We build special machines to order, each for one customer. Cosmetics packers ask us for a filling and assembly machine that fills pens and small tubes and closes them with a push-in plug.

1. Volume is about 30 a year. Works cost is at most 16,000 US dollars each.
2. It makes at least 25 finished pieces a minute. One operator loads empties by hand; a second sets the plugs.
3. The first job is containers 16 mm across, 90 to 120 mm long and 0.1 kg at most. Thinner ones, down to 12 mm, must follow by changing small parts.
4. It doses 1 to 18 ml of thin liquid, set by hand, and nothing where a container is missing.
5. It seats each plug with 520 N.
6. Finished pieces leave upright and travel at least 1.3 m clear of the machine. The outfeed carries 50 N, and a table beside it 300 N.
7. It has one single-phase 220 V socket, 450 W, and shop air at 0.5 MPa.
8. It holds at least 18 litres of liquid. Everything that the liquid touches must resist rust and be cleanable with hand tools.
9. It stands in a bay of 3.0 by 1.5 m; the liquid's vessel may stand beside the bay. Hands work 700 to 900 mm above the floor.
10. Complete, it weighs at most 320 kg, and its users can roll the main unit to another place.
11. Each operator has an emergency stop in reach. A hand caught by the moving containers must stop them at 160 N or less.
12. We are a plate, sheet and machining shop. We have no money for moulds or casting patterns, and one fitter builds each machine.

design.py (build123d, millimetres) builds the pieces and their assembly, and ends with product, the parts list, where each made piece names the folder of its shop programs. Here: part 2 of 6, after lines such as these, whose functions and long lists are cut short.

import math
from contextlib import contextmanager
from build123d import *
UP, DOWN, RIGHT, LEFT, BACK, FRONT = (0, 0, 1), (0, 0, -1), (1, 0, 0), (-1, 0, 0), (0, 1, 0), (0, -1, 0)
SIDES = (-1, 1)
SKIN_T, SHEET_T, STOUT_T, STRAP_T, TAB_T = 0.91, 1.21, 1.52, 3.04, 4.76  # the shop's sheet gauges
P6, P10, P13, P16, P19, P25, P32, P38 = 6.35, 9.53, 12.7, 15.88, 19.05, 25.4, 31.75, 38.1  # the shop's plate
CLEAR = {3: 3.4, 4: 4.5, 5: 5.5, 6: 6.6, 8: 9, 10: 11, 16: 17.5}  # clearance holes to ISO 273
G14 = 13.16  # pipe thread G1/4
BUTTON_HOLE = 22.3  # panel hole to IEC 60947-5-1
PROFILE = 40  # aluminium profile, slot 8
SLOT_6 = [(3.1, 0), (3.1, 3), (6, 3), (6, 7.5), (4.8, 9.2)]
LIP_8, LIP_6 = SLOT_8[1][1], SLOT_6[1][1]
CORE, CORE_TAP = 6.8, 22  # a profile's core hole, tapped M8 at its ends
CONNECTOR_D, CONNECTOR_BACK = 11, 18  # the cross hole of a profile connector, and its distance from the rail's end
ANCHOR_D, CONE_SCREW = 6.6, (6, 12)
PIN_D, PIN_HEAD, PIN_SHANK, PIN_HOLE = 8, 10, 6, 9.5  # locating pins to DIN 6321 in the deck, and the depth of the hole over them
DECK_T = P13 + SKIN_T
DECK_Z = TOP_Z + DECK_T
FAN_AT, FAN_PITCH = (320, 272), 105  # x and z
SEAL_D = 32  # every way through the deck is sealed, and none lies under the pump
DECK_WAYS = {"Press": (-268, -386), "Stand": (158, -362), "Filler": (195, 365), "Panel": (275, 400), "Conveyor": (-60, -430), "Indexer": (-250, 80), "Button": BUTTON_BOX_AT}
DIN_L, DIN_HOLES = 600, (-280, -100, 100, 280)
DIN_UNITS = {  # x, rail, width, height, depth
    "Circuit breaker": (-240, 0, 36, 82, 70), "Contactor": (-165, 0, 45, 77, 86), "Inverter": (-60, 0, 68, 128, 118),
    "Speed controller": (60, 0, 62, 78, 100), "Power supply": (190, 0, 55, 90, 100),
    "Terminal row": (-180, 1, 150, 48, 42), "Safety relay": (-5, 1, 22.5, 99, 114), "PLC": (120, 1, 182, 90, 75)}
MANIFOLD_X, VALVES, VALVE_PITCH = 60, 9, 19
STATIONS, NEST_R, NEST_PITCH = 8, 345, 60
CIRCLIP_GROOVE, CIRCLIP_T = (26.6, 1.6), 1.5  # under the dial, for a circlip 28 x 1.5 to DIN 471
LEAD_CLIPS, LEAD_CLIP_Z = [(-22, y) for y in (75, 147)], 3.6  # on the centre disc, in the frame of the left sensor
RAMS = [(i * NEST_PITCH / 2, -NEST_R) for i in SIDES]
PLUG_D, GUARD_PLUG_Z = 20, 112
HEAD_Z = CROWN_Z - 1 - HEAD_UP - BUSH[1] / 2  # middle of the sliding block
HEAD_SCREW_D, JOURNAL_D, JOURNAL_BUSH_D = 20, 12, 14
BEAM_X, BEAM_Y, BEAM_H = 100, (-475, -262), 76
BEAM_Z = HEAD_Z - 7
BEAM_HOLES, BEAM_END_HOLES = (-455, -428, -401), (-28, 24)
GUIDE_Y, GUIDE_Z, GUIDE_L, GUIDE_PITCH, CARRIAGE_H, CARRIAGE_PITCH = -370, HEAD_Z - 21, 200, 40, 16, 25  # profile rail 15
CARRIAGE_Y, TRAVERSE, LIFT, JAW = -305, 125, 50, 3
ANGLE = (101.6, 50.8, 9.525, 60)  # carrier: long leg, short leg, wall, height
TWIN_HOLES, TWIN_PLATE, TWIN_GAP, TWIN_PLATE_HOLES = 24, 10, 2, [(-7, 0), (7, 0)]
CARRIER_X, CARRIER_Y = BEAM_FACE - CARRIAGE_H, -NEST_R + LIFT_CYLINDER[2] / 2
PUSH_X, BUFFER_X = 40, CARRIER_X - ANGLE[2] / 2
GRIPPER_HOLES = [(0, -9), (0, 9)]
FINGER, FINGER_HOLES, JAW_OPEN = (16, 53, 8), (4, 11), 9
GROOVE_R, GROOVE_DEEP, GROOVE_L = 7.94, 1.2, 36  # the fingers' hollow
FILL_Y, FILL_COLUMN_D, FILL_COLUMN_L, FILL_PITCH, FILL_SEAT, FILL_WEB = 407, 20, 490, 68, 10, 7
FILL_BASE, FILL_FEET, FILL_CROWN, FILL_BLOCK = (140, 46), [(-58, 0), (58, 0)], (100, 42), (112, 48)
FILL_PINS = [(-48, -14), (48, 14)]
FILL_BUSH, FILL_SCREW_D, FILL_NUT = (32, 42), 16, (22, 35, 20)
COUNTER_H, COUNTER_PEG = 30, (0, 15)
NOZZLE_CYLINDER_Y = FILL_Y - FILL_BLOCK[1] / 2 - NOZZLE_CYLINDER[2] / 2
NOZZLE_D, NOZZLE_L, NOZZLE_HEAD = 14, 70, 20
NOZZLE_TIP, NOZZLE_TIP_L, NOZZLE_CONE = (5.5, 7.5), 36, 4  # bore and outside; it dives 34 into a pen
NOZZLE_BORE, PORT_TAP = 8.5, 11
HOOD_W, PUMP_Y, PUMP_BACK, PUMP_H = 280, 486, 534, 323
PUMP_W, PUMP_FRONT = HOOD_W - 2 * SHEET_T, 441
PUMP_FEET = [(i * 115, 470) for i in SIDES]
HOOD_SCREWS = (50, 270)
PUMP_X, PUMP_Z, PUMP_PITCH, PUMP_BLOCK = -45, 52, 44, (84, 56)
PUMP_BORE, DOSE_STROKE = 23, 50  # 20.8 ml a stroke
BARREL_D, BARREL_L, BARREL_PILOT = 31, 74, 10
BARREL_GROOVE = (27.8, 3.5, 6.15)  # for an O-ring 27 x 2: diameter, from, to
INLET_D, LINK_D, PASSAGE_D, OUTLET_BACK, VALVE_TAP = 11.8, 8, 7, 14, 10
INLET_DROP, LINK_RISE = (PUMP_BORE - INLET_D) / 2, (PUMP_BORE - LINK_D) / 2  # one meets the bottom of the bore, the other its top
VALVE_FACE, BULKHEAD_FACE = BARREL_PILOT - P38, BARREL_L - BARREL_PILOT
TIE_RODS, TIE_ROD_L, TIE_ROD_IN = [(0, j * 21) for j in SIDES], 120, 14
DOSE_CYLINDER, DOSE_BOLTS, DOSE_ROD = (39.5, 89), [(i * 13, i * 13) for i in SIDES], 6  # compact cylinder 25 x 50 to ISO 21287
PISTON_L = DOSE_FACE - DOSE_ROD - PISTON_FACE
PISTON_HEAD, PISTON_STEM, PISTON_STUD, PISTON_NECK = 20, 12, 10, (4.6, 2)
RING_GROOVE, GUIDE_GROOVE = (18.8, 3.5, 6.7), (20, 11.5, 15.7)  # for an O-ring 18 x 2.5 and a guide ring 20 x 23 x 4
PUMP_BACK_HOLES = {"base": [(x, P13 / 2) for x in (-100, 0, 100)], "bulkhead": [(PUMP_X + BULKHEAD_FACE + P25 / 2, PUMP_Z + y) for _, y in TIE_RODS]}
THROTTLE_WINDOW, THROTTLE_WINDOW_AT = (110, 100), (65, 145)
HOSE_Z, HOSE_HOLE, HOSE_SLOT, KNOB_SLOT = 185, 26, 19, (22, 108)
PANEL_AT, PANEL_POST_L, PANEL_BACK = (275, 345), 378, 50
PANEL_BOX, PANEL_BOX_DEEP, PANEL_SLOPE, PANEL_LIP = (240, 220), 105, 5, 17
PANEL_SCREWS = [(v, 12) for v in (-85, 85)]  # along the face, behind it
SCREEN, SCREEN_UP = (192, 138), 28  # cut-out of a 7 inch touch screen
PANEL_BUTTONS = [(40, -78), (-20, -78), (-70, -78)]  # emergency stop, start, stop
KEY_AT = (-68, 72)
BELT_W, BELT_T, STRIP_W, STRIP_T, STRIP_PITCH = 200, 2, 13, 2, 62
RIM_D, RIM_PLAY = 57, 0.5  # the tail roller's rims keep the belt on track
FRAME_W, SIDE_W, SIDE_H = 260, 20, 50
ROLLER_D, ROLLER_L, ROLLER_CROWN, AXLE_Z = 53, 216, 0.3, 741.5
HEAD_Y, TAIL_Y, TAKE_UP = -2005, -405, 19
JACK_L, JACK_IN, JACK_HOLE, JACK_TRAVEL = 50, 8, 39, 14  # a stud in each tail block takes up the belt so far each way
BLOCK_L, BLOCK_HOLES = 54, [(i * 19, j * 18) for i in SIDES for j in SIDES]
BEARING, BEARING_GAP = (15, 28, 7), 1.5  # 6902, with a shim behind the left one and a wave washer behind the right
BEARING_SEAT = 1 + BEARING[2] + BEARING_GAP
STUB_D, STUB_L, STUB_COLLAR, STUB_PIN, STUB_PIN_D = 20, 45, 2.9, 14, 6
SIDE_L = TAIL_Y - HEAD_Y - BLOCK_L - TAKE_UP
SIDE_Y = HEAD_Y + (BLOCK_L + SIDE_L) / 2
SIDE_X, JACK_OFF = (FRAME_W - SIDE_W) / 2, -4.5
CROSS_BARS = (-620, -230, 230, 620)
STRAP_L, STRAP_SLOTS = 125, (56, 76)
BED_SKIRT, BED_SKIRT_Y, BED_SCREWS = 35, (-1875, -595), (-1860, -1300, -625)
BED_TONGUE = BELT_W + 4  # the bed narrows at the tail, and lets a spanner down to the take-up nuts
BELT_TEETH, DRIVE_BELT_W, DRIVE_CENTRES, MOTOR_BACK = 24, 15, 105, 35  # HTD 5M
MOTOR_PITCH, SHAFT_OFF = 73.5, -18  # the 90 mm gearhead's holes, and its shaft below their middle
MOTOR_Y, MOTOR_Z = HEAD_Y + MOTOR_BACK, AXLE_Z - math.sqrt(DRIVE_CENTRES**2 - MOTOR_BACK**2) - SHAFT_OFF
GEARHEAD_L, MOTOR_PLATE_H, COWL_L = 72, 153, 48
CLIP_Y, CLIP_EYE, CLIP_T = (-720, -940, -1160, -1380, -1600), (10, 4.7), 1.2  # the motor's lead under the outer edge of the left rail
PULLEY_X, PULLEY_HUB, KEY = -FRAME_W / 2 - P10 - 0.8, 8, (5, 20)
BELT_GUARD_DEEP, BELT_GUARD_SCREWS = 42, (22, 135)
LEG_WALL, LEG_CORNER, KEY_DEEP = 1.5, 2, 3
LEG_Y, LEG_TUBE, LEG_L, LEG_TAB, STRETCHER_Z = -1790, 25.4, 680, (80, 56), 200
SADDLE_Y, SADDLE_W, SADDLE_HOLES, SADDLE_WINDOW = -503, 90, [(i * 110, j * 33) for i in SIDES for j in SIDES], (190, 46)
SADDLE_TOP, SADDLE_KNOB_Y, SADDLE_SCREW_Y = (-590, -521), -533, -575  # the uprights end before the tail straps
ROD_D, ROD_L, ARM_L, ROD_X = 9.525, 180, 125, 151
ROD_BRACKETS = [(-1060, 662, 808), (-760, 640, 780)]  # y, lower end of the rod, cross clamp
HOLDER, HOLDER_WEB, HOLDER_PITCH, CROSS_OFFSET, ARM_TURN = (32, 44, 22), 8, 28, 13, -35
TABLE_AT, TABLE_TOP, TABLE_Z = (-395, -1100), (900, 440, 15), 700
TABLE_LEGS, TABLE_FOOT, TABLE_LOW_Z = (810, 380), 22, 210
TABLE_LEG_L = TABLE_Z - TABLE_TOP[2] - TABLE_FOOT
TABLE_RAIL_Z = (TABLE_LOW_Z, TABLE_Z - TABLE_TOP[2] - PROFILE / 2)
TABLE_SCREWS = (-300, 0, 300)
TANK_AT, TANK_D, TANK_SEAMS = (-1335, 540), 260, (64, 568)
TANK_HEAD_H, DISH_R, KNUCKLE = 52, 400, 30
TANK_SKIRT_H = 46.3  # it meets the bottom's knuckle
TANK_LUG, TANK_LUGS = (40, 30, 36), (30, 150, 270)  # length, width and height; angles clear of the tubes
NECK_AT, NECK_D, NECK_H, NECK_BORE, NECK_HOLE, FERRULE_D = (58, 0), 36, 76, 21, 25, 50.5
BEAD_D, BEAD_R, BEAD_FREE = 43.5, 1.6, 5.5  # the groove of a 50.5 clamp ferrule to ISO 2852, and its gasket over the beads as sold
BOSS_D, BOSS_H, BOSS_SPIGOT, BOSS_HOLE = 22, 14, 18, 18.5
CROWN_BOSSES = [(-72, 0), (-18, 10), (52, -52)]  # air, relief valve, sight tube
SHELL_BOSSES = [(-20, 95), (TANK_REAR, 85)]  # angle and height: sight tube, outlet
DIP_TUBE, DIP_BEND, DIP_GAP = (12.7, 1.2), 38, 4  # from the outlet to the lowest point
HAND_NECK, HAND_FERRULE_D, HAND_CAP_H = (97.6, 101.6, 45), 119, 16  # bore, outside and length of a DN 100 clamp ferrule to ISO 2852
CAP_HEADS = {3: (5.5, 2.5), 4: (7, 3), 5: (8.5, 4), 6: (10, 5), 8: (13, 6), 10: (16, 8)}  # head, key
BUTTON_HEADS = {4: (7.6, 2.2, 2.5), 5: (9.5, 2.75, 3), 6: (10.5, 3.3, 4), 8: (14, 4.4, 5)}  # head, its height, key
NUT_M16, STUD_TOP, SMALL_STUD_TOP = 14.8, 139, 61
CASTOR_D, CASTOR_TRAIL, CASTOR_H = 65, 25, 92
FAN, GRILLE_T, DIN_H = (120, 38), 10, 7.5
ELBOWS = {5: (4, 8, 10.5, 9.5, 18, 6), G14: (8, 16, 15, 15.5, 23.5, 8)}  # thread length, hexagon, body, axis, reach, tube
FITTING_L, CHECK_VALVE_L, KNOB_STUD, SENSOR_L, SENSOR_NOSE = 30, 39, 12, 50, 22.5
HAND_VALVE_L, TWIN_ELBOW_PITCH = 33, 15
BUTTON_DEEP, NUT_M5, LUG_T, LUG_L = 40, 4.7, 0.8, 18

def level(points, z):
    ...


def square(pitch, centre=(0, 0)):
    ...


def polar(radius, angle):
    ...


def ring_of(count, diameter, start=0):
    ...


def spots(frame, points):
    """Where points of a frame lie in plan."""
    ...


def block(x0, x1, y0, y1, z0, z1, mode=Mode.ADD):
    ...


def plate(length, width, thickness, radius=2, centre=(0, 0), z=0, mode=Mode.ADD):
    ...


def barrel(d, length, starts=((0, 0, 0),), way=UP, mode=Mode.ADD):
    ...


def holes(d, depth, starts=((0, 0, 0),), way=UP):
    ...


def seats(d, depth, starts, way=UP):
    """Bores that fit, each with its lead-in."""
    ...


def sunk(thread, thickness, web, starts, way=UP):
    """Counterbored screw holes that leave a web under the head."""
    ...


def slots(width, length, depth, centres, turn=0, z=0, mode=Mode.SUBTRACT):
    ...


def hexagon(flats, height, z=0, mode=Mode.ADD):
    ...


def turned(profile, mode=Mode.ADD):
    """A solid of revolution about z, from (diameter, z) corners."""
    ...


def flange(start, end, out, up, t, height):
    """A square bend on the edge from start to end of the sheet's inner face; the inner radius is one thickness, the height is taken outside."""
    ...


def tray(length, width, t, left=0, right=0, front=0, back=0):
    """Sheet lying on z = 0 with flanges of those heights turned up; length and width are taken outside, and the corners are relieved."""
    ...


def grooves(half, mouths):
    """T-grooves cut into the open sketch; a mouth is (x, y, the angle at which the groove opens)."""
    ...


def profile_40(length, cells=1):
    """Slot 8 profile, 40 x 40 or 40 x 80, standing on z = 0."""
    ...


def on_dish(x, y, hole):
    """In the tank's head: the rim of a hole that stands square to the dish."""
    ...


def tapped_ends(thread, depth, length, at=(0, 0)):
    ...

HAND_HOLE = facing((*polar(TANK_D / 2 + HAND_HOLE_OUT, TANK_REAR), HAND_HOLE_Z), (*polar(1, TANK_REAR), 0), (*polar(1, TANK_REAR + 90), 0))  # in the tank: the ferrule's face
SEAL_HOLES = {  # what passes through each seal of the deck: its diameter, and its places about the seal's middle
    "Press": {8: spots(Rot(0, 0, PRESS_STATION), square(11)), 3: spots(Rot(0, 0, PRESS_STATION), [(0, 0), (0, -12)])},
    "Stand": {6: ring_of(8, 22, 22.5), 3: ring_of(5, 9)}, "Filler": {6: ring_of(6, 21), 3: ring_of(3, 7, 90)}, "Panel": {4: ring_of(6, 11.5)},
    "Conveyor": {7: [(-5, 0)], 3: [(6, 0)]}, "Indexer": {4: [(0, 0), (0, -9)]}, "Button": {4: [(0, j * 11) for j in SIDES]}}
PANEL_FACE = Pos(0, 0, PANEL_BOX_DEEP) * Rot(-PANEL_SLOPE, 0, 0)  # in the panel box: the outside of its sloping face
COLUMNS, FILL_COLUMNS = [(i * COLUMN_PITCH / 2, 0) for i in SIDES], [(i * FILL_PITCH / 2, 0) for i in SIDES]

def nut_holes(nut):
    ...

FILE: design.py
def make_beam():
    """Lies with the guide's face up: x runs back from the front end, y down from the middle."""
    length = BEAM_Y[1] - BEAM_Y[0]
    with BuildPart() as beam:
        block(0, length, -BEAM_H / 2, BEAM_H / 2, -P13, 0)
        sunk(6, P13, 6.2, [(y - BEAM_Y[0], BEAM_Z - HEAD_Z, 0) for y in BEAM_HOLES], DOWN)
        holes(3, P13, [(GUIDE_Y - BEAM_Y[0] + k * GUIDE_PITCH, BEAM_Z - GUIDE_Z, 0) for k in range(-2, 3)], DOWN)
        holes(5, 15, [(0, -z, -P13 / 2) for z in BEAM_END_HOLES], RIGHT)
        holes(5, 15, [(length, -z, -P13 / 2) for z in BEAM_END_HOLES], LEFT)
    return beam.part


def end_plate(x0, x1, height, push):
    """Lies flat: x as in the machine from the beam's middle, y up from the beam's middle."""
    middle = BEAM_X - P13 / 2
    with BuildPart() as end:
        plate(x1 - x0, height, P13, centre=((x0 + x1) / 2 - middle, 0))
        holes(CLEAR[5], P13, [(0, z, 0) for z in BEAM_END_HOLES])
        holes(8, P13, [(BUFFER_X - middle, GUIDE_Z - BEAM_Z, 0)])
        if push:
            holes(16, P13, [(PUSH_X - middle, GUIDE_Z - BEAM_Z, 0)])
    return end.part


def make_front_stop_plate():
    return end_plate(52, 102, 82, False)


def make_cylinder_plate():
    return end_plate(24, 102, BEAM_H, True)


def make_lift_carrier():
    """An angle: the short leg on the carriage, the long leg behind the lift cylinder."""
    long, short, wall, height = ANGLE
    with BuildPart() as carrier:
        block(-long, 0, 0, wall, -height / 2, height / 2)
        block(-wall, 0, 0, short, -height / 2, height / 2)
        holes(CLEAR[3], wall, [(0, y, z) for y, z in square(CARRIAGE_PITCH, (CARRIAGE_Y - CARRIER_Y, 0))], LEFT)
        holes(4, wall, [(-CARRIER_X, 0, j * TWIN_HOLES / 2) for j in SIDES], BACK)
        holes(6, wall, [(PUSH_X - CARRIER_X, 0, 0)], BACK)
    return carrier.part


def make_gripper_plate():
    with BuildPart() as bar:
        plate(NEST_PITCH + 26, 30, P10)
        holes(CLEAR[4], P10, level(TWIN_PLATE_HOLES, 0))
        sunk(4, P10, P10 - 4.2, [(x, y, P10) for x, _ in RAMS for _, y in GRIPPER_HOLES], DOWN)
    return bar.part


def make_finger():
    """Lies with the gripping face up: x runs from the jaw's end to the tip."""
    width, length, t = FINGER
    with BuildPart() as finger:
        plate(length, width, t, 1.5, (length / 2, 0), -t)
        holes(CLEAR[3], t, [(x, 0, 0) for x in FINGER_HOLES], DOWN)
        with BuildSketch(Plane.XZ) as hollow:
            with Locations((length - GROOVE_L, GROOVE_R - GROOVE_DEEP)):
                Circle(GROOVE_R)
                Rectangle(GROOVE_L + 1, 2 * GROOVE_R, align=(Align.MIN, Align.CENTER))
                Rectangle(2 * length, GROOVE_R, align=(Align.CENTER, Align.MIN), mode=Mode.INTERSECT)
        revolve(axis=Axis((0, 0, GROOVE_R - GROOVE_DEEP), RIGHT), mode=Mode.SUBTRACT)
    return finger.part


# ================================================================ Made pieces: filling station
def make_filler_base():
    with BuildPart() as base:
        plate(*FILL_BASE, P25)
        seats(FILL_COLUMN_D, FILL_SEAT, level(FILL_COLUMNS, P25), DOWN)
        sunk(8, P25, FILL_SEAT + FILL_WEB, level(FILL_COLUMNS, 0))
        holes(CLEAR[8], P25, level(FILL_FEET, 0))
        seats(PIN_D, PIN_HOLE, level(FILL_PINS, 0))
    return base.part


def make_filler_crown():
    with BuildPart() as crown:
        plate(*FILL_CROWN, P25)
        seats(FILL_COLUMN_D, FILL_SEAT, level(FILL_COLUMNS, 0))
        sunk(8, P25, FILL_SEAT + FILL_WEB, level(FILL_COLUMNS, P25), DOWN)
        seats(JOURNAL_BUSH_D, P25, [(0, 0, 0)])
        holes(5.2, P25, [(*COUNTER_PEG, 0)])
    return crown.part


def make_filler_block():
    with BuildPart() as slide:
        plate(*FILL_BLOCK, P38)
        seats(FILL_BUSH[0], P38, level(FILL_COLUMNS, 0))
        seats(FILL_NUT[0], P38, [(0, 0, 0)])
        for side in SIDES:
            holes(5, (FILL_BLOCK[0] - FILL_PITCH) / 2, [(side * FILL_BLOCK[0] / 2, 0, P38 / 2)], (-side, 0, 0))
        holes(3, 11, level(spots(Rot(0, 0, 30), nut_holes(FILL_NUT)), 0))
        holes(4, FILL_BLOCK[1] / 2, [(0, -FILL_BLOCK[1] / 2, (P38 + j * TWIN_HOLES) / 2) for j in SIDES], BACK)
    return slide.part


def make_nozzle_bar():
    """About the lift cylinder's middle."""
    y = NEST_R - NOZZLE_CYLINDER_Y
    with BuildPart() as bar:
        plate(NEST_PITCH + 30, 52, P19, centre=(0, -14))
        holes(CLEAR[4], P19, level(TWIN_PLATE_HOLES, 0))
        seats(NOZZLE_D, P19, [(x, y, P19) for x, _ in RAMS], DOWN)
        for side in SIDES:
            holes(4, 15, [(side * (NEST_PITCH / 2 + 15), y, P19 / 2)], (-side, 0, 0))
    return bar.part


def make_nozzle():
    """Its head seats on z = 0."""
    (bore, slim), tip, shank = NOZZLE_TIP, -NOZZLE_L, NOZZLE_D - 0.04
    root = tip + NOZZLE_TIP_L
    with BuildPart() as nozzle:
        turned([(bore, tip), (slim - 0.6, tip), (slim, tip + 1), (slim, root), (shank, root + NOZZLE_CONE), (shank, 0), (20, 0), (20, NOZZLE_HEAD - 0.5), (19, NOZZLE_HEAD),
                (NOZZLE_BORE, NOZZLE_HEAD), (NOZZLE_BORE, root + NOZZLE_CONE + 1), (bore, root + NOZZLE_CONE + 1)])
        holes(G14, PORT_TAP, [(0, 0, NOZZLE_HEAD)], DOWN)
    return nozzle.part


def make_pump_base():
    with BuildPart() as base:
        block(-PUMP_W / 2 + 2, PUMP_W / 2 - 2, PUMP_FRONT + 2 - PUMP_Y, PUMP_BACK - PUMP_Y, 0, P13)
        holes(CLEAR[8], P13, [(x, y - PUMP_Y, 0) for x, y in PUMP_FEET])
        holes(6, 16, [(x, PUMP_BACK - PUMP_Y, z) for x, z in PUMP_BACK_HOLES["base"]], FRONT)
    return base.part


def make_pump_back():
    """Lies flat: y runs up. The throttles that set the filling speed are reached through its window."""
    with BuildPart() as back:
        plate(PUMP_W, PUMP_H, P10, centre=(0, PUMP_H / 2))
        holes(CLEAR[6], P10, level([spot for row in PUMP_BACK_HOLES.values() for spot in row], 0))
        plate(*THROTTLE_WINDOW, P10, 10, THROTTLE_WINDOW_AT, mode=Mode.SUBTRACT)
        for side in SIDES:
            holes(4, 12, [(side * PUMP_W / 2, z, P10 / 2) for z in HOOD_SCREWS], (-side, 0, 0))
    return back.part


PUMPS = [(i * PUMP_PITCH / 2, 0) for i in SIDES]
INLET_PORTS = [(x, -INLET_DROP, VALVE_FACE) for x, _ in PUMPS]
OUTLET_PORTS = [(x, PUMP_BLOCK[1] / 2, -OUTLET_BACK) for x, _ in PUMPS]


def make_valve_block():
    """Closes both barrels. The liquid enters at the bottom of each bore and leaves at its top, so that it takes the air with it."""
    with BuildPart() as body:
        plate(*PUMP_BLOCK, P38, z=VALVE_FACE)
        seats(BARREL_D, BARREL_PILOT, level(PUMPS, BARREL_PILOT), DOWN)
        holes(INLET_D, -VALVE_FACE, INLET_PORTS)
        holes(G14, VALVE_TAP, INLET_PORTS)
        holes(LINK_D, OUTLET_BACK + LINK_D / 2, [(x, LINK_RISE, 0) for x, _ in PUMPS], DOWN)
        holes(PASSAGE_D, PUMP_BLOCK[1] / 2 - LINK_RISE, OUTLET_PORTS, FRONT)
        holes(G14, VALVE_TAP, OUTLET_PORTS, FRONT)
        holes(CLEAR[6], P38, level(TIE_RODS, VALVE_FACE))
    return body.part


def make_pump_bulkhead():
    """Carries the barrels on its lower face and the air cylinders on its upper; what passes a piston drips out of a hole below."""
    front, back, low = -PUMP_BLOCK[0] / 2, PUMP_BACK - PUMP_Y, -PUMP_BLOCK[1] / 2
    with BuildPart() as bulkhead:
        plate(back - front, PUMP_BLOCK[1], P25, centre=((front + back) / 2, 0))
        seats(BARREL_D, BARREL_PILOT, level(PUMPS, 0))
        holes(PUMP_BORE + 1, P25, level(PUMPS, 0))
        holes(CLEAR[5], -low, [(x, low, (BARREL_PILOT + P25) / 2) for x, _ in PUMPS], BACK)
        holes(6, TIE_ROD_IN + 2, level(TIE_RODS, 0))
        holes(4, 12.5, [(x + u, v, P25) for x, _ in PUMPS for u, v in DOSE_BOLTS], DOWN)
        holes(6, 14, [(back, y, P25 / 2) for _, y in TIE_RODS], LEFT)
    return bulkhead.part


def make_pump_barrel():
    """A plain sleeve, piloted at both ends and held by the tie rods."""
    d, (floor, low, high) = BARREL_D - 0.04, BARREL_GROOVE
    with BuildPart() as tube:
        turned([(PUMP_BORE, 0), (d - 1, 0), (d, 0.5), (d, low), (floor, low), (floor, high), (d, high), (d, BARREL_L - 0.5), (d - 1, BARREL_L), (PUMP_BORE + 1.5, BARREL_L),
                (PUMP_BORE, BARREL_L - 2)])
    return tube.part


def make_piston():
    """Runs on its guide ring; its stud screws into the cylinder's rod."""
    d, (neck, relief), end = PUMP_BORE - 0.3, PISTON_NECK, PISTON_L + PISTON_STUD
    lands = [corner for floor, low, high in (RING_GROOVE, GUIDE_GROOVE) for corner in ((d, low), (floor, low), (floor, high), (d, high))]
    with BuildPart() as piston:
        turned([(0, 0), (d - 1, 0), (d, 0.5), *lands, (d, PISTON_HEAD), (PISTON_STEM, PISTON_HEAD), (PISTON_STEM, PISTON_L), (neck, PISTON_L), (neck, PISTON_L + relief),
                (6, PISTON_L + relief), (6, end - 0.6), (4.8, end), (0, end)])
        holes(CLEAR[4], PISTON_STEM, [(-PISTON_STEM / 2, 0, (PISTON_HEAD + PISTON_L) / 2)], RIGHT)  # for a tommy bar
    return piston.part


def make_pump_hood():
    """Lies on its front: y runs down from the middle of its height."""
    height, deep, front = PUMP_H + SHEET_T - 1, PUMP_BACK + P10 - PUMP_FRONT + SHEET_T, PUMP_FRONT - SHEET_T
    deck, left, right = height / 2 + 1, -HOOD_W / 2, HOOD_W / 2
    with BuildPart() as hood:
        tray(HOOD_W, height, SHEET_T, deep, deep, deep)
        holes(CLEAR[4], HOOD_W, [(left, deck - z, PUMP_BACK + P10 / 2 - front) for z in HOOD_SCREWS], RIGHT)
        for lane in [PUMP_Y + x - front for x, _ in PUMPS]:
            holes(HOSE_HOLE, SHEET_T, [(left, deck - HOSE_Z, lane)], RIGHT)
            block(left, left + SHEET_T, deck - HOSE_Z, deck, lane - HOSE_SLOT / 2, lane + HOSE_SLOT / 2, Mode.SUBTRACT)
            block(right - SHEET_T, right, deck - KNOB_SLOT[1], deck, lane - KNOB_SLOT[0] / 2, lane + KNOB_SLOT[0] / 2, Mode.SUBTRACT)
    return hood.part


# ================================================================ Made pieces: operator panel
def make_panel_post():
    with BuildPart() as post:
        profile_40(PANEL_POST_L)
        tapped_ends(8, CORE_TAP, PANEL_POST_L)
    return post.part


def make_panel_box():
    """Lies on its back: x runs to the machine's rear, y up."""
    width, height = PANEL_BOX
    rim, rise = PANEL_BOX_DEEP - 2 * SHEET_T - 0.2, height / 2 * math.tan(math.radians(PANEL_SLOPE))
    with BuildPart() as box:
        tray(width, height, SHEET_T, rim + rise, rim + rise, rim + rise - 0.3, rim - rise - 0.1)
        with Locations(PANEL_FACE * Pos(0, 0, -2 * SHEET_T - 0.2)):
            Box(2 * width, 2 * height, 40, align=(Align.CENTER, Align.CENTER, Align.MIN), mode=Mode.SUBTRACT)
        holes(3.2, width, [(PANEL_FACE * Pos(-width / 2, v, -deep)).position for v, deep in PANEL_SCREWS], RIGHT)
        holes(CLEAR[8], SHEET_T, [(0, -height / 2, PANEL_BACK)], BACK)
        holes(PLUG_D, SHEET_T, [(DECK_WAYS["Panel"][1] - PANEL_AT[1], -height / 2, PANEL_BACK)], BACK)
        holes(BUTTON_HOLE, SHEET_T, [(0, height / 2, PANEL_BACK)], FRONT)
        holes(BUTTON_HOLE, SHEET_T, [(-width / 2, *KEY_AT)], RIGHT)
    return box.part


def make_panel_floor():
    """Welded into the box, it takes a hand's push from the side walls to the post."""
    with BuildPart() as floor:
        plate(PANEL_BOX[0] - 2 * SHEET_T, 84, STRAP_T, 1, (0, 4))
        holes(CLEAR[8], STRAP_T)
        holes(PLUG_D + 6, STRAP_T, [(DECK_WAYS["Panel"][1] - PANEL_AT[1], 0, 0)])
    return floor.part


def make_panel_face():
    """Lies on its outside: x runs to the machine's front, y up."""
    width = PANEL_BOX[0] + 2 * SHEET_T
    with BuildPart() as face:
        tray(width, PANEL_BOX[1] + 8, SHEET_T, *[PANEL_LIP] * 4)
        plate(*SCREEN, SHEET_T, 1, (0, SCREEN_UP), mode=Mode.SUBTRACT)
        holes(BUTTON_HOLE, SHEET_T, level(PANEL_BUTTONS, 0))
        holes(CLEAR[4], width, [(-width / 2, v, deep) for v, deep in PANEL_SCREWS], RIGHT)
    return face.part


# ================================================================ Made pieces: conveyor
def make_conveyor_rail():
    """20 x 50 profile with grooves outside (+x) and below (-y); it stands on z = 0."""
    with BuildPart() as rail:
        with BuildSketch():
            RectangleRounded(SIDE_W, SIDE_H, 1.5)
            grooves(SLOT_6, [(SIDE_W / 2, 0, 0), (0, -SIDE_H / 2, 270)])
            with Locations((0, 15.5)):
                RectangleRounded(15, 14, 1, mode=Mode.SUBTRACT)
        extrude(amount=SIDE_L)
        sunk(5, SIDE_W, SIDE_W - SLOT_6[-1][1], [(SIDE_W / 2, 0, SIDE_L / 2 + at) for at in CROSS_BARS], LEFT)
        holes(CLEAR[5], JACK_HOLE, [(JACK_OFF, 0, 0)])  # at both ends, so that one rail serves either side
        holes(CLEAR[5], JACK_HOLE, [(JACK_OFF, 0, SIDE_L)], DOWN)
    return rail.part


def make_cross_bar():
    length = FRAME_W - 2 * SIDE_W
    with BuildPart() as bar:
        block(-P19 / 2, P19 / 2, SIDE_H / 2 - P38, SIDE_H / 2, 0, length)
        tapped_ends(5, 17, length)
    return bar.part


def make_slider_bed():
    """Its ears lie over the bearing blocks at the head."""
    edge, head = FRAME_W / 2 - SHEET_T, HEAD_Y - SIDE_Y
    with BuildPart() as bed:
        block(-edge, edge, head - BLOCK_L / 2, SIDE_L / 2 - 12, 0, SHEET_T)
        block(-BED_TONGUE / 2, BED_TONGUE / 2, 0, TAIL_Y - SIDE_Y - 30, 0, SHEET_T)
        plate(FRAME_W - 2 * SIDE_W, 120, SHEET_T, 3, (0, head - 30), mode=Mode.SUBTRACT)
        for side in SIDES:
            flange(*[(side * edge, y - SIDE_Y, 0) for y in BED_SKIRT_Y], (side, 0, 0), DOWN, SHEET_T, BED_SKIRT)
        holes(CLEAR[5], FRAME_W + 4, [(-FRAME_W / 2 - 2, y - SIDE_Y, -SIDE_H / 2) for y in BED_SCREWS], RIGHT)
        holes(CLEAR[5], SHEET_T, [(FRAME_W / 2, y + j * HOLDER_PITCH / 2 - SIDE_Y, -SIDE_H / 2) for y, _, _ in ROD_BRACKETS for j in SIDES], RIGHT)
    return bed.part


def make_bearing_block():
    """Lies with the bearing's seat up, which takes the outer ring by hand; the rail lies towards -x."""
    with BuildPart() as housing:
        plate(BLOCK_L, SIDE_H, SIDE_W, 1)
        holes(BEARING[1] - 6, SIDE_W)
        seats(BEARING[1] + 0.02, BEARING_SEAT, [(0, 0, SIDE_W)], DOWN)
        holes(5, SIDE_W, level(BLOCK_HOLES, 0))
        holes(5, JACK_IN + 1, [(-BLOCK_L / 2, 0, SIDE_W / 2 - JACK_OFF)], RIGHT)
    return housing.part


def make_block_strap():
    """About the roller's axis: x runs along the rail. The slot lets the belt be taken up."""
    with BuildPart() as strap:
        plate(STRAP_L, SIDE_H, STRAP_T, 2, ((STRAP_L - BLOCK_L) / 2, 0))
        holes(CLEAR[5], STRAP_T, level(BLOCK_HOLES, 0))
        slots(CLEAR[5], STRAP_SLOTS[1] - STRAP_SLOTS[0] + 2 * JACK_TRAVEL + CLEAR[5], STRAP_T, [(sum(STRAP_SLOTS) / 2, 0)])
    return strap.part

def make_motor_plate():
    """About the drive roller's axis: x runs along the rail, y up."""
    motor, top = (MOTOR_BACK, MOTOR_Z - AXLE_Z), SIDE_H / 2
    with BuildPart() as carrier:
        plate(STRAP_L, MOTOR_PLATE_H, P10, 2, ((STRAP_L - BLOCK_L) / 2, top - MOTOR_PLATE_H / 2))
        holes(CLEAR[5], P10, level(BLOCK_HOLES + [(x, 0) for x in STRAP_SLOTS], 0))
        holes(17, P10)
        holes(35, P10, [(motor[0], motor[1] + SHAFT_OFF, 0)])
        holes(6, P10, level(square(MOTOR_PITCH, motor), 0))
        holes(4, 11, [(-BLOCK_L / 2, top - z, P10 / 2) for z in BELT_GUARD_SCREWS], RIGHT)
        holes(4, 11, [(STRAP_L - BLOCK_L / 2, top - z, P10 / 2) for z in BELT_GUARD_SCREWS], LEFT)
    return carrier.part


def make_belt_guard():
    """Lies on its outside: x runs along the rail, y up."""
    length = STRAP_L + 2 * SHEET_T
    with BuildPart() as guard:
        tray(length, MOTOR_PLATE_H + 2 * SHEET_T + 0.4, SHEET_T, *[BELT_GUARD_DEEP] * 4)
        holes(CLEAR[4], length, [(-length / 2, MOTOR_PLATE_H / 2 - z, BELT_GUARD_DEEP - P10 / 2 + 0.3) for z in BELT_GUARD_SCREWS], RIGHT)
    return guard.part


def roller(driven):
    end, half = ROLLER_D - 2 * ROLLER_CROWN, ROLLER_L / 2
    with BuildPart() as drum:
        turned([(0, -half), (end - 2, -half), (end, 1 - half), (ROLLER_D, 50 - half), (ROLLER_D, half - 50), (end, half - 1), (end - 2, half), (0, half)])  # crowned
        for side in SIDES:
            if not driven:
                barrel(RIM_D, half - BELT_W / 2 - RIM_PLAY, [(0, 0, side * half)], (0, 0, -side))
            seats(STUB_D, STUB_L + 1, [(0, 0, side * half)], (0, 0, -side))
        if driven:
            holes(STUB_PIN_D, ROLLER_D, [(-ROLLER_D / 2, 0, half - STUB_PIN)], RIGHT)
    return drum.part


def make_drive_roller():
    return roller(True)


def make_tail_roller():
    return roller(False)


def stub(length):
    """A journal whose knurled plug is pressed into a roller; the roller's end lies on z = 0"""
    plug, seat = STUB_D + 0.08, BEARING[0]
    turned([(0, -STUB_L), (plug - 1.5, -STUB_L), (plug, 2 - STUB_L), (plug, 0), (24, 0), (24, 1.5), (18, 1.5), (18, STUB_COLLAR), (seat, STUB_COLLAR),
            (seat, length - 0.6), (seat - 1.2, length), (0, length)])


def make_idle_journal():
    with BuildPart() as journal:
        stub(STUB_COLLAR + BEARING[2] + 1.5)
    return journal.part


KEY_AT_Z = -PULLEY_X - ROLLER_L / 2 + 12  # middle of the drive key, from the roller's end


def make_drive_journal():
    with BuildPart() as journal:
        stub(KEY_AT_Z + 16)
        holes(STUB_PIN_D, 30, [(-15, 0, -STUB_PIN)], RIGHT)
        with BuildSketch(Plane.YZ.offset(BEARING[0] / 2 - KEY_DEEP)):  # keyway to DIN 6885
            with Locations((0, KEY_AT_Z)):
                SlotOverall(KEY[1], KEY[0], rotation=90)
        extrude(amount=KEY[0], mode=Mode.SUBTRACT)
    return journal.part


def square_tube(length):
    with BuildSketch() as section:
        RectangleRounded(LEG_TUBE, LEG_TUBE, LEG_CORNER)
        RectangleRounded(LEG_TUBE - 2 * LEG_WALL, LEG_TUBE - 2 * LEG_WALL, LEG_CORNER - LEG_WALL, mode=Mode.SUBTRACT)
    extrude(section.sketch, amount=length)


def make_conveyor_leg():
    with BuildPart() as leg:
        square_tube(LEG_L)
    return leg.part


def make_leg_stretcher():
    with BuildPart() as stretcher:
        square_tube(2 * SIDE_X - LEG_TUBE)
        holes(3.5, 2, [(0, -LEG_TUBE / 2, 40)], BACK)  # vent for welding
    return stretcher.part


def make_leg_tab():
    with BuildPart() as tab:
        plate(LEG_TUBE + 6, LEG_TAB[0], TAB_T, 3)
        holes(CLEAR[5], TAB_T, [(0, j * LEG_TAB[1] / 2, 0) for j in SIDES])
    return tab.part


def make_leg_sole():
    with BuildPart() as sole:
        plate(LEG_TUBE + 8, LEG_TUBE + 8, P10, 3)
        holes(8, P10)
    return sole.part


def make_conveyor_saddle():
    """Carries the tail of the conveyor on the deck; its broad uprights take a push from the side of the far end."""
    rise, foot, (nose, heel) = AXLE_Z - DECK_Z, 24, [y - SADDLE_Y for y in SADDLE_TOP]
    with BuildPart() as saddle:
        tray(FRAME_W + 2 * TAB_T, SADDLE_W, TAB_T, foot, foot)
        with BuildSketch(Plane.YZ.offset(FRAME_W / 2), Plane.YZ.offset(-FRAME_W / 2 - TAB_T)):
            Polygon((-SADDLE_W / 2, foot), (SADDLE_W / 2, foot), (heel, rise - SIDE_H / 2 - 2), (heel, rise + 16), (nose, rise + 16), (nose, rise - 16), align=None)
        extrude(amount=TAB_T)
        plate(*SADDLE_WINDOW, TAB_T, 10, mode=Mode.SUBTRACT)
        holes(CLEAR[6], TAB_T, level(SADDLE_HOLES, 0))
        holes(CLEAR[5], FRAME_W + 2 * TAB_T, [(-FRAME_W / 2 - TAB_T, y - SADDLE_Y, rise) for y in (SADDLE_KNOB_Y, SADDLE_SCREW_Y)], RIGHT)
    return saddle.part


def make_rod_holder():
    """Its back lies on x = 0."""
    deep, length, height = HOLDER
    with BuildPart() as holder:
        plate(deep, length, height, 3, (deep / 2, 0), -height / 2)
        holes(9.6, height, [(ROD_X - FRAME_W / 2 - SHEET_T, 0, -height / 2)])
        sunk(5, deep, HOLDER_WEB, [(deep, j * HOLDER_PITCH / 2, 0) for j in SIDES], LEFT)
        holes(5, 12, [(deep, 0, 0)], LEFT)
    return holder.part


def make_cross_clamp():
    """The upright rod runs along z, the arm along x."""
    with BuildPart() as clamp:
        plate(22, CROSS_OFFSET + 24, 22, 4, (0, -CROSS_OFFSET / 2), -11)
        holes(9.6, 22, [(0, 0, -11)])
        holes(9.6, 22, [(-11, -CROSS_OFFSET, 0)], RIGHT)
        holes(5, 12, [(0, 12, 0)], FRONT)
        holes(5, 12, [(0, -CROSS_OFFSET - 12, 0)], BACK)
    return clamp.part


def make_bracket_rod():
    with BuildPart() as rod:
        barrel(ROD_D, ROD_L)
    return rod.part


def make_guide_arm():
    with BuildPart() as rod:
        barrel(ROD_D, ARM_L)
    return rod.part


# ================================================================ Made pieces: table
def make_table_leg():
    with BuildPart() as leg:
        profile_40(TABLE_LEG_L)
        holes(8, 42)
        for z in TABLE_RAIL_Z:  # the key reaches the rails' screws through these
            holes(6.5, PROFILE, [(-PROFILE / 2, 0, z - TABLE_FOOT)], RIGHT)
            holes(6.5, PROFILE, [(0, -PROFILE / 2, z - TABLE_FOOT)], BACK)
    return leg.part


def table_rail(span, screws=()):
    length = span - PROFILE
    with BuildPart() as rail:
        profile_40(length)
        tapped_ends(8, CORE_TAP, length)
        if screws:
            holes(CLEAR[4], PROFILE, [(0, -PROFILE / 2, length / 2 + at) for at in screws], BACK)
    return rail.part


def make_table_end_rail():
    return table_rail(TABLE_LEGS[1])


def make_table_stretcher():
    return table_rail(TABLE_LEGS[0])


def make_table_bearer():
    return table_rail(TABLE_LEGS[0], TABLE_SCREWS)


def make_table_top():
    with BuildPart() as top:
        plate(*TABLE_TOP, 3)
        holes(2.8, 12, [(x, j * TABLE_LEGS[1] / 2, 0) for x in TABLE_SCREWS for j in SIDES])
    return top.part


# ================================================================ Made pieces: tank
def make_tank_shell():
    """Rolled, with its welded seam at the rear. The edge of the hand hole stands square to the sheet."""
    low, high = TANK_SEAMS
    with BuildPart() as shell:
        barrel(TANK_D, high - low, [(0, 0, low)])
        holes(TANK_D - 2 * STOUT_T, high)
        inside = shell.faces().filter_by(GeomType.CYLINDER).sort_by(SortBy.AREA)[0]
        opening = inside & HAND_HOLE * Solid.make_cylinder(HAND_NECK[1] / 2 + 0.05, 2 * HAND_NECK[2], -Plane.XY)
        thicken(opening.faces()[0], amount=2 * STOUT_T, both=True, mode=Mode.SUBTRACT)
        for angle, z in SHELL_BOSSES:
            holes(BOSS_HOLE, TANK_D, [(0, 0, z)], (*polar(1, angle), 0))
    return shell.part


def make_tank_skirt():
    with BuildPart() as skirt:
        barrel(TANK_D, TANK_SKIRT_H)
        holes(TANK_D - 2 * STOUT_T, TANK_SKIRT_H)
    return skirt.part


def make_tank_lug():
    """Its flange is welded to the skirt, and its hole takes a floor anchor M8."""
    length, width, height = TANK_LUG
    with BuildPart() as lug:
        tray(length, width, STRAP_T, height)
        holes(CLEAR[8], STRAP_T, [(4, 0, 0)])
    return lug.part


DIP_RUN = TANK_D / 2 - 3 - DIP_BEND
DIP_DROP = SHELL_BOSSES[1][1] - DIP_BEND - (TANK_SEAMS[0] - TANK_HEAD_H + STOUT_T + DIP_GAP)


def make_dip_tube():
    """It starts on z = 0 at the outlet's boss, and bends down towards -x."""
    d, wall = DIP_TUBE
    with BuildPart() as tube:
        with BuildLine(Plane.XZ) as path:
            FilletPolyline((0, 0), (0, -DIP_RUN - DIP_BEND), (-DIP_BEND - DIP_DROP, -DIP_RUN - DIP_BEND), radius=DIP_BEND)
        with BuildSketch():
            Circle(d / 2)
            Circle(d / 2 - wall, mode=Mode.SUBTRACT)
        sweep(path=path.wire())
    return tube.part


def dished_head():
    """Dish, knuckle and a short straight rim; it is open towards z = 0."""
    radius = TANK_D / 2
    lean = math.degrees(math.asin((radius - KNUCKLE) / (DISH_R - KNUCKLE)))
    rim = TANK_HEAD_H - DISH_R + polar(DISH_R - KNUCKLE, lean)[0]
    with BuildSketch(Plane.XZ) as half:
        with BuildLine():
            for t in (0, STOUT_T):
                CenterArc((0, TANK_HEAD_H - DISH_R), DISH_R - t, 90 - lean, lean)
                CenterArc((radius - KNUCKLE, rim), KNUCKLE - t, 0, 90 - lean)
                Line((radius - t, 0), (radius - t, rim))
            Line((0, TANK_HEAD_H), (0, TANK_HEAD_H - STOUT_T))
            Line((radius, 0), (radius - STOUT_T, 0))
        make_face()
    revolve(half.sketch, Axis.Z)


def make_tank_head():
    with BuildPart() as head:
        dished_head()
        for at, d in ((NECK_AT, NECK_HOLE), *[(at, BOSS_HOLE) for at in CROWN_BOSSES]):
            with Locations(on_dish(*at, d)):
                Cylinder(d / 2, 4 * STOUT_T, mode=Mode.SUBTRACT)
    return head.part


def make_tank_bottom():
    """Butt welded, so that it leaves no crevice inside."""
    with BuildPart() as bottom:
        dished_head()
    return bottom.part


def bead(z, mode=Mode.ADD):
    """The bead of a clamp gasket, or its groove in a ferrule's face."""
    with Locations((0, 0, z)):
        Torus(BEAD_D / 2, BEAD_R, mode=mode)


def make_tank_neck():
    """Ends in a 50.5 clamp ferrule to ISO 2852."""
    with BuildPart() as neck:
        turned([(NECK_BORE, -3), (NECK_HOLE - 0.4, -3), (NECK_HOLE - 0.4, 0), (NECK_D, 0), (NECK_D, NECK_H - 5.5), (FERRULE_D, NECK_H - 2.85), (FERRULE_D, NECK_H), (NECK_BORE, NECK_H)])
        bead(NECK_H, Mode.SUBTRACT)
    return neck.part


def make_tank_boss():
    with BuildPart() as boss:
        turned([(11.8, -3), (BOSS_SPIGOT, -3), (BOSS_SPIGOT, 0), (BOSS_D, 0), (BOSS_D, BOSS_H - 0.5), (BOSS_D - 1, BOSS_H), (11.8, BOSS_H)])
        holes(G14, PORT_TAP, [(0, 0, BOSS_H)], DOWN)
    return boss.part


# ================================================================ Bought pieces: fasteners
def shank(d, length):
    return [(0, -length), (d - 1.2, -length), (d, 0.6 - length), (d, 0)]


def make_cap_screw(d, length):
    head, key = CAP_HEADS[d]
    with BuildPart() as screw:
        turned([*shank(d, length), (head, 0), (head, 0.9 * d), (head - 0.2 * d, d), (0, d)])
        hexagon(key, 0.55 * d, 0.45 * d, Mode.SUBTRACT)
    return screw.part


def make_button_screw(d, length):
    head, height, key = BUTTON_HEADS[d]
    with BuildPart() as screw:
        turned([*shank(d, length), (head, 0), (head, 0.15 * height), (0.9 * head, 0.4 * height), (0.7 * head, 0.75 * height), (1.25 * key, height), (0, height)])
        hexagon(key, 0.6 * height, 0.4 * height, Mode.SUBTRACT)
    return screw.part


def make_set_screw(d, length):
    with BuildPart() as screw:
        turned([*shank(d, length), (0, 0)])
        hexagon(d / 2, d / 2, -d / 2, Mode.SUBTRACT)
    return screw.part


def make_hexagon_screw(d, length):
    with BuildPart() as screw:
        turned([*shank(d, length), (0, 0)])
        hexagon(1.6 * d, 0.7 * d)
    return screw.part


def make_tapping_screw(d, length):
    with BuildPart() as screw:
        turned([(0, -length), (0.8, -length), (d, 3.4 - length), (d, 0), (8, 0), (8, 2), (5.2, 3.5), (0, 3.5)])
        slots(1, 4.4, 2, [(0, 0)], 0, 1.5)
        slots(1, 4.4, 2, [(0, 0)], 90, 1.5)
    return screw.part


def make_nut(d, flats, height):
    with BuildPart() as nut:
        hexagon(flats, height)
        holes(d, height)
    return nut.part


def make_ring(bore, outside, height):
    with BuildPart() as ring:
        barrel(outside, height)
        holes(bore, height)
    return ring.part


def make_locating_pin(d, height, stem, seat, diamond):
    """Its stem is pressed in below z = 0, and its head is a slip fit; a diamond head bears along x only."""
    tight, slip = stem + 0.02, d - 0.02
    with BuildPart() as pin:
        turned([(0, -seat), (stem - 1.2, -seat), (tight, 0.6 - seat), (tight, 0), (slip, 0), (slip, height - 1), (d - 1.2, height), (0, height)])
        if diamond:
            with BuildSketch():
                Circle(d)
                Polygon((0.75 * d, 0), (0, 0.37 * d), (-0.75 * d, 0), (0, -0.37 * d), align=None, mode=Mode.SUBTRACT)
            extrude(amount=height, mode=Mode.SUBTRACT)
    return pin.part


def make_stud(d, length):
    with BuildPart() as stud:
        turned([*shank(d, length), (0, 0)])
    return stud.part


def make_knurled_nut():
    with BuildPart() as nut:
        turned([(6, 0), (12, 0), (12, 7.8), (24, 7.8), (24, 13.8), (6, 13.8)])
    return nut.part


def make_circlip():
    groove = CIRCLIP_GROOVE[0]
    with BuildPart() as clip:
        with BuildSketch():
            with Locations((0, 0.65)):
                Circle(groove / 2 + 2.55)
            with Locations(*[(side * 4.1, -groove / 2 - 1.7) for side in SIDES]):
                Circle(2.4)
                Circle(1, mode=Mode.SUBTRACT)
            Circle(groove / 2, mode=Mode.SUBTRACT)
            Rectangle(4.2, groove, align=(Align.CENTER, Align.MAX), mode=Mode.SUBTRACT)
        extrude(amount=CIRCLIP_T)
    return clip.part


def make_wave_washer():
    """Three waves, drawn at their working height."""
    t = 0.3
    wave = (BEARING_GAP - t) / 2
    rims = [Edge.make_spline([(*polar(d / 2, turn), wave + polar(wave, 3 * turn)[0]) for turn in range(0, 360, 10)], periodic=True) for d in (23, 27.6)]
    with BuildPart() as washer:
        extrude(Face.make_surface_from_curves(*rims), amount=t, dir=UP)
    return washer.part


def make_connector_barrel():
    """The anchor passes along x."""
    end = PROFILE / 2 - LIP_8
    with BuildPart() as sleeve:
        barrel(CONNECTOR_D - 0.1, 2 * end, [(0, 0, -end)])
        holes(ANCHOR_D, CONNECTOR_D, [(-CONNECTOR_D / 2, 0, 0)], RIGHT)
        holes(CONE_SCREW[0], end)
    return sleeve.part


def make_connector_anchor():
    """The rail ends on z = 0, and the head lies behind the lips of the post's groove."""
    with BuildPart() as anchor:
        turned([*shank(ANCHOR_D, CONNECTOR_BACK + 8)[:-1], (ANCHOR_D, LIP_8), (14, LIP_8), (14, LIP_8 + 2.5), (12, LIP_8 + 3.5), (0, LIP_8 + 3.5)])
    return anchor.part


def make_earth_lug():
    """Its barrel points along y."""
    with BuildPart() as lug:
        barrel(10, LUG_T)
        block(-2.5, 2.5, 0, 12, 0, LUG_T)
        barrel(5, LUG_L - 10, [(0, LUG_L, 2.5)], FRONT)
        holes(5.3, LUG_T)
    return lug.part


def make_slot_nut(d, length, width, thick, neck, rib):
    """Its shoulders lie on z = 0, and the groove runs along x."""
    half = [(neck / 2, rib), (neck / 2, 0), (width / 2, 0), (width / 2, -0.63 * thick), (width / 2 - 0.37 * thick, -thick)]
    with BuildPart() as nut:
        with BuildSketch(Plane.YZ):
            Polygon(*half, *[(-y, z) for y, z in half[::-1]], align=None)
        extrude(amount=length / 2, both=True)
        holes(d, thick + rib, [(0, 0, -thick)])
    return nut.part


def make_spring_pin(d, length):
    with BuildPart() as pin:
        turned([(0.6 * d, 0), (d - 0.6, 0), (d, 0.75), (d, length - 0.75), (d - 0.6, length), (0.6 * d, length)])
        block(0, d / 2, -0.25, 0.25, 0, length, Mode.SUBTRACT)
    return pin.part


def make_drive_key():
    with BuildPart() as key:
        slots(KEY[0], KEY[1], KEY[0], [(0, 0)], mode=Mode.ADD)
    return key.part


def make_star_knob():
    with BuildPart() as knob:
        turned([*shank(5, KNOB_STUD), (12, 0), (12, 10), (32, 13), (32, 19), (26, 21), (0, 21)])
        holes(9, 11, level(ring_of(7, 36), 10))
    return knob.part


# ================================================================ Bought pieces: cabinet
def make_cabinet_foot():
    with BuildPart() as foot:
        turned([(0, 4), (80, 4), (80, 10), (64, 19), (32, 26), (16, 30), (16, STUD_TOP - 1), (14, STUD_TOP), (0, STUD_TOP)])
        hexagon(24, 9, 30)
    return foot.part


def make_foot_pad():
    with BuildPart() as pad:
        barrel(76, 4)
    return pad.part


def make_small_foot():
    with BuildPart() as foot:
        turned([(0, 0), (40, 0), (40, 5), (18, 13), (8, 15), (8, SMALL_STUD_TOP - 0.6), (6.8, SMALL_STUD_TOP), (0, SMALL_STUD_TOP)])
        hexagon(13, 6, 15)
    return foot.part


CASTOR_AXLE = (CASTOR_TRAIL, CASTOR_D / 2 - CASTOR_H)


def make_castor_fork():
    x, z = CASTOR_AXLE
    with BuildPart() as fork:
        turned([(0, -16), (44, -16), (44, -3), (38, 0), (12, 0), (12, 12), (0, 12)])
        with BuildSketch(Plane.XZ.offset(14), Plane.XZ.offset(-16.5)):
            Polygon((-14, -14), (x - 8, z - 8), (x + 8, z - 8), (x + 8, z + 10), (14, -14), align=None)
        extrude(amount=2.5)
        barrel(8, 37, [(x, -18.5, z)], BACK)
    return fork.part


def make_castor_wheel():
    with BuildPart() as wheel:
        barrel(CASTOR_D, 25, [(CASTOR_AXLE[0], -12.5, CASTOR_AXLE[1])], BACK)
        fillet(wheel.edges().filter_by(GeomType.CIRCLE), 4)
        holes(8, 25, [(CASTOR_AXLE[0], -12.5, CASTOR_AXLE[1])], BACK)
    return wheel.part


def make_fan():
    side, deep = FAN
    with BuildPart() as fan:
        plate(side, side, deep, 6)
        holes(115, deep)
        barrel(60, deep)
        with Locations((0, 0, deep - 2)), PolarLocations(44, 3):
            Box(32, 6, 4)
        with Locations((0, 0, 16)), PolarLocations(41, 5):
            Box(28, 34, 1.5, rotation=(35, 0, 0))
        holes(4, 12, level(square(FAN_PITCH), 0))
    return fan.part


def make_fan_filter():
    with BuildPart() as grille:
        plate(FAN[0], FAN[0], GRILLE_T, 6)
        slots(4, 92, GRILLE_T, [(0, 8 * k) for k in range(-5, 6)])
        sunk(4, GRILLE_T, GRILLE_T - 2.5, level(square(FAN_PITCH), GRILLE_T), DOWN)
    return grille.part


def make_gland(bore, thread):
    with BuildPart() as gland:
        turned([(0, -thread), (16, -thread), (16, 0), (15.2, 0), (15.2, 5.5), (21.2, 5.5), (21.2, 19), (15.2, 25), (0, 25)])
        hexagon(19, 3.5)
        if bore:
            holes(bore, 25 + thread, [(0, 0, -thread)])
    return gland.part


def make_air_inlet():
    with BuildPart() as union:
        turned([(0, -18), (16, -18), (16, 16), (13, 16), (13, 19), (0, 19)])
        hexagon(19, 6)
        holes(6, 37, [(0, 0, -18)])
    return union.part


def make_mains_plug():
    with BuildPart() as plug:
        plate(36, 44, 22, 6)
        with Locations((0, 31, 16), (-8, 31, 7), (8, 31, 7)):
            Box(1.5, 18, 6.4)
    return plug.part


def make_deck_seal(way):
    """A rubber plug whose rib is squeezed in the deck's hole; it closes round each tube and lead."""
    body, under = SEAL_D + 0.4, -DECK_T
    rib = [(body, -10), (SEAL_D + 2.9, -8), (SEAL_D + 2.9, -5), (body, -4)]
    with BuildPart() as seal:
        turned([(0, under - 3), (SEAL_D - 2, under - 3), (SEAL_D + 2, under), (body, under), *rib, (body, 0), (SEAL_D + 8, 0), (SEAL_D + 8, 1), (SEAL_D + 2, 3), (0, 3)])
        for d, places in SEAL_HOLES[way].items():
            holes(d, DECK_T + 6, level(places, under - 3))
    return seal.part


def make_grommet(hole):
    with BuildPart() as grommet:
        turned([(hole - 4, -2), (hole - 1, -2), (hole + 3, 0), (hole, 0), (hole, SHEET_T), (hole + 3, SHEET_T), (hole - 1, SHEET_T + 2), (hole - 4, SHEET_T + 2)])
    return grommet.part


def make_lead_clip():
    """It sticks on z = 0, and the lead runs along y."""
    with BuildPart() as clip:
        plate(14, 14, 1.5)
        barrel(7, 8, [(0, -4, LEAD_CLIP_Z)], BACK)
        holes(4.1, 8, [(0, -4, LEAD_CLIP_Z)], BACK)
    return clip.part


def make_cable_clip():
    """Its tab lies on z = 0, and the cable runs along x."""
    off, drop = CLIP_EYE
    with BuildPart() as clip:
        with BuildSketch(Plane.YZ):
            with Locations((1.5, CLIP_T / 2)):
                Rectangle(15, CLIP_T)
            with Locations((off, drop)):
                Circle(drop - 0.1)
                Circle(3.6, mode=Mode.SUBTRACT)
        extrude(amount=5, both=True)
        holes(CLEAR[5], CLIP_T)
    return clip.part


def make_hole_plug():
    with BuildPart() as plug:
        turned([(17, -7), (PLUG_D - 1, -7), (PLUG_D + 0.8, -SHEET_T), (PLUG_D - 0.2, -SHEET_T), (PLUG_D - 0.2, 0), (24, 0), (22, 1.5), (0, 1.5), (0, 0), (17, 0)])
    return plug.part


def make_tank_regulator():
    with BuildPart() as regulator:
        turned([(0, -30), (13, -30), (13, -18), (16, -18), (16, 0), (22, 0), (22, 14), (28, 16), (28, 43), (24, 45), (0, 45)])
        hexagon(24, 6)
        holes(4, 28, level(ring_of(12, 30), 17))
    return regulator.part


def make_parts_tray():
    with BuildPart() as bin_:
        for inset, floor, mode in ((0, 0, Mode.ADD), (4, 2, Mode.SUBTRACT)):
            with BuildSketch(Plane.XY.offset(floor)):
                RectangleRounded(168 - inset, 103 - inset, 10)
            with BuildSketch(Plane.XY.offset(60)):
                RectangleRounded(182 - inset, 117 - inset, 10)
            loft(mode=mode)
        with BuildSketch(Plane.XY.offset(54)):
            RectangleRounded(190, 125, 13)
            RectangleRounded(179, 114, 10, mode=Mode.SUBTRACT)
        extrude(amount=6)
    return bin_.part


def make_bottle():
    with BuildPart() as bottle:
        turned([(0, 0), (69, 0), (75, 4), (75, 108), (66, 124), (34, 136), (34, 158), (31, 158), (31, 135), (64, 122), (72, 108), (72, 4), (0, 2)])
    return bottle.part


def make_bottle_cap():
    with BuildPart() as cap:
        turned([(34, 138), (40, 138), (39, 165), (0, 165), (0, 158), (34, 158)])
    return cap.part


# ================================================================ Bought pieces: controls and air
def make_din_rail():
    """Top hat rail 35 x 7.5 to IEC 60715."""
    half = [(13.5, 0), (13.5, DIN_H - 1), (17.5, DIN_H - 1), (17.5, DIN_H), (12.5, DIN_H), (12.5, 1)]
    with BuildPart() as rail:
        with BuildSketch(Plane.YZ):
            Polygon(*half, *[(-y, z) for y, z in half[::-1]], align=None)
        extrude(amount=DIN_L / 2, both=True)
        holes(CLEAR[4], 1, [(x, 0, 0) for x in DIN_HOLES])
    return rail.part


def rail_hooks(width):
    """The sprung foot of a unit that stands on a top hat rail, whose face lies on z = 0."""
    for side in SIDES:
        block(-width / 2, width / 2, side * 17.5, side * 19, -3, 0)
        block(-width / 2, width / 2, side * 16.9, side * 17.5, -3, -1)


def make_din_unit(name):
    _, _, width, height, deep = DIN_UNITS[name]
    terminals = [(7.5 * (k - (int(width / 7.5) - 1) / 2), j * (height / 2 - 6)) for k in range(int(width / 7.5)) for j in SIDES]
    with BuildPart() as unit:
        block(-width / 2, width / 2, -height / 2, height / 2, 0, deep - 8)
        block(-width / 2, width / 2, 12 - height / 2, height / 2 - 12, 0, deep)
        holes(4.5, 4, level(terminals, deep - 8), DOWN)
        rail_hooks(width)
    return unit.part


VALVE_PORTS = [((k - (VALVES - 1) / 2) * VALVE_PITCH, j * 10, 62) for k in range(VALVES) for j in SIDES]
MANIFOLD_L = VALVES * VALVE_PITCH + 40


def make_valve_island():
    with BuildPart() as island:
        block(-MANIFOLD_L / 2, MANIFOLD_L / 2, -30, 30, 0, 24)
        with Locations(*[(x, 18, 39) for x, _, _ in VALVE_PORTS[::2]]):
            Box(VALVE_PITCH - 1, 100, 30)
        barrel(13, 8, VALVE_PORTS, DOWN)
        barrel(14, 22, [(x, 68, 39) for x, _, _ in VALVE_PORTS[:4:2]], BACK)  # the regulators of the two press valves
        rail_hooks(MANIFOLD_L)
    return island.part


def make_air_unit():
    """Filter, regulator with gauge, and the valve that dumps the air."""
    with BuildPart() as unit:
        block(-45, 45, -22, 22, 0, 50)
        barrel(38, 80, [(-22, -22, 27)], FRONT)
        barrel(32, 45, [(-22, 22, 27)], BACK)
        barrel(40, 16, [(-22, 0, 50)])
        block(10, 36, 22, 60, 10, 40)
        rail_hooks(90)
    return unit.part


def make_elbow(d):
    """Push-in elbow: it seats on z = 0 and the tube comes from +x."""
    thread, flats, body, axis, reach, tube = ELBOWS[d]
    with BuildPart() as elbow:
        turned([*shank(d, thread), (0, 0)])
        hexagon(flats, axis / 3)
        barrel(body - 3, axis)
        barrel(body, reach + body / 2 - 2.5, [(-body / 2, 0, axis)], RIGHT)
        barrel(tube + 3, reach, [(0, 0, axis)], RIGHT)
    return elbow.part


def make_twin_elbow():
    """Two tubes leave side by side."""
    _, _, body, axis, reach, tube = ELBOWS[G14]
    with BuildPart() as elbow:
        add(make_elbow(G14))
        barrel(body - 3, TWIN_ELBOW_PITCH, [(0, 0, axis)])
        barrel(body - 0.5, reach + body / 2 - 2.5, [(-body / 2, 0, axis + TWIN_ELBOW_PITCH)], RIGHT)
        barrel(tube + 3, reach, [(0, 0, axis + TWIN_ELBOW_PITCH)], RIGHT)
    return elbow.part


def make_straight_throttle():
    """Its needle stands out towards +y."""
    with BuildPart() as fitting:
        turned([*shank(G14, 8), (13, 0), (13, FITTING_L - 2.5), (11, FITTING_L - 2.5), (11, FITTING_L), (0, FITTING_L)])
        hexagon(17, 6)
        barrel(7, 12, [(0, 0, FITTING_L / 2)], BACK)
        holes(5.5, FITTING_L + 6, [(0, 0, -6)])
    return fitting.part


def button_body():
    """What lies behind the panel, whose face is z = 0."""
    turned([(0, -BUTTON_DEEP), (20, -BUTTON_DEEP), (20, -14), (22, -13), (22, 0), (0, 0)])


def make_emergency_stop():
    with BuildPart() as button:
        button_body()
        turned([(0, 0), (29.5, 0), (29.5, 11), (20, 11), (20, 20), (40, 22), (40, 32), (30, 38), (0, 39)])
    return button.part


def make_push_button():
    with BuildPart() as button:
        button_body()
        turned([(0, 0), (29.5, 0), (28, 11), (24, 11), (24, 9), (22, 9), (22, 12), (0, 12)])
    return button.part


def make_key_switch():
    with BuildPart() as switch:
        button_body()
        turned([(0, 0), (29.5, 0), (28, 11), (18, 11), (18, 20), (0, 20)])
        block(-1.5, 1.5, -10, 10, 20, 42)
    return switch.part


def make_signal_tower():
    with BuildPart() as tower:
        button_body()
        turned([(0, 0), (54, 0), (54, 22), (40, 34), (34, 105), (14, 112), (14, 137), (0, 137)])
        for z, tall in ((137, 30), (167, 30), (197, 65)):
            turned([(0, z), (31, z), (33, z + 1), (33, z + tall - 1), (31, z + tall), (0, z + tall)])
    return tower.part


SCREEN_DEEP = 30


def make_touch_screen():
    width, height = SCREEN
    with BuildPart() as screen:
        plate(width + 12, height + 12, 5, 4)
        plate(154, 87, 0.8, 1, z=4.2, mode=Mode.SUBTRACT)
        plate(width - 0.4, height - 0.4, SCREEN_DEEP, 2, z=-SCREEN_DEEP)
        with Locations(*[(i * 55, j * (height / 2 - 0.4), -SHEET_T - 3) for i in SIDES for j in SIDES]):
            Box(14, 2, 6)  # its clamps
    return screen.part


def make_sensor():
    """M12 barrel; it looks along -z from z = 0."""
    with BuildPart() as sensor:
        turned([(0, 0), (11, 0), (12, 0.5), (12, SENSOR_L - 6), (10, SENSOR_L - 6), (10, SENSOR_L - 3), (6, SENSOR_L), (0, SENSOR_L)])
    return sensor.part
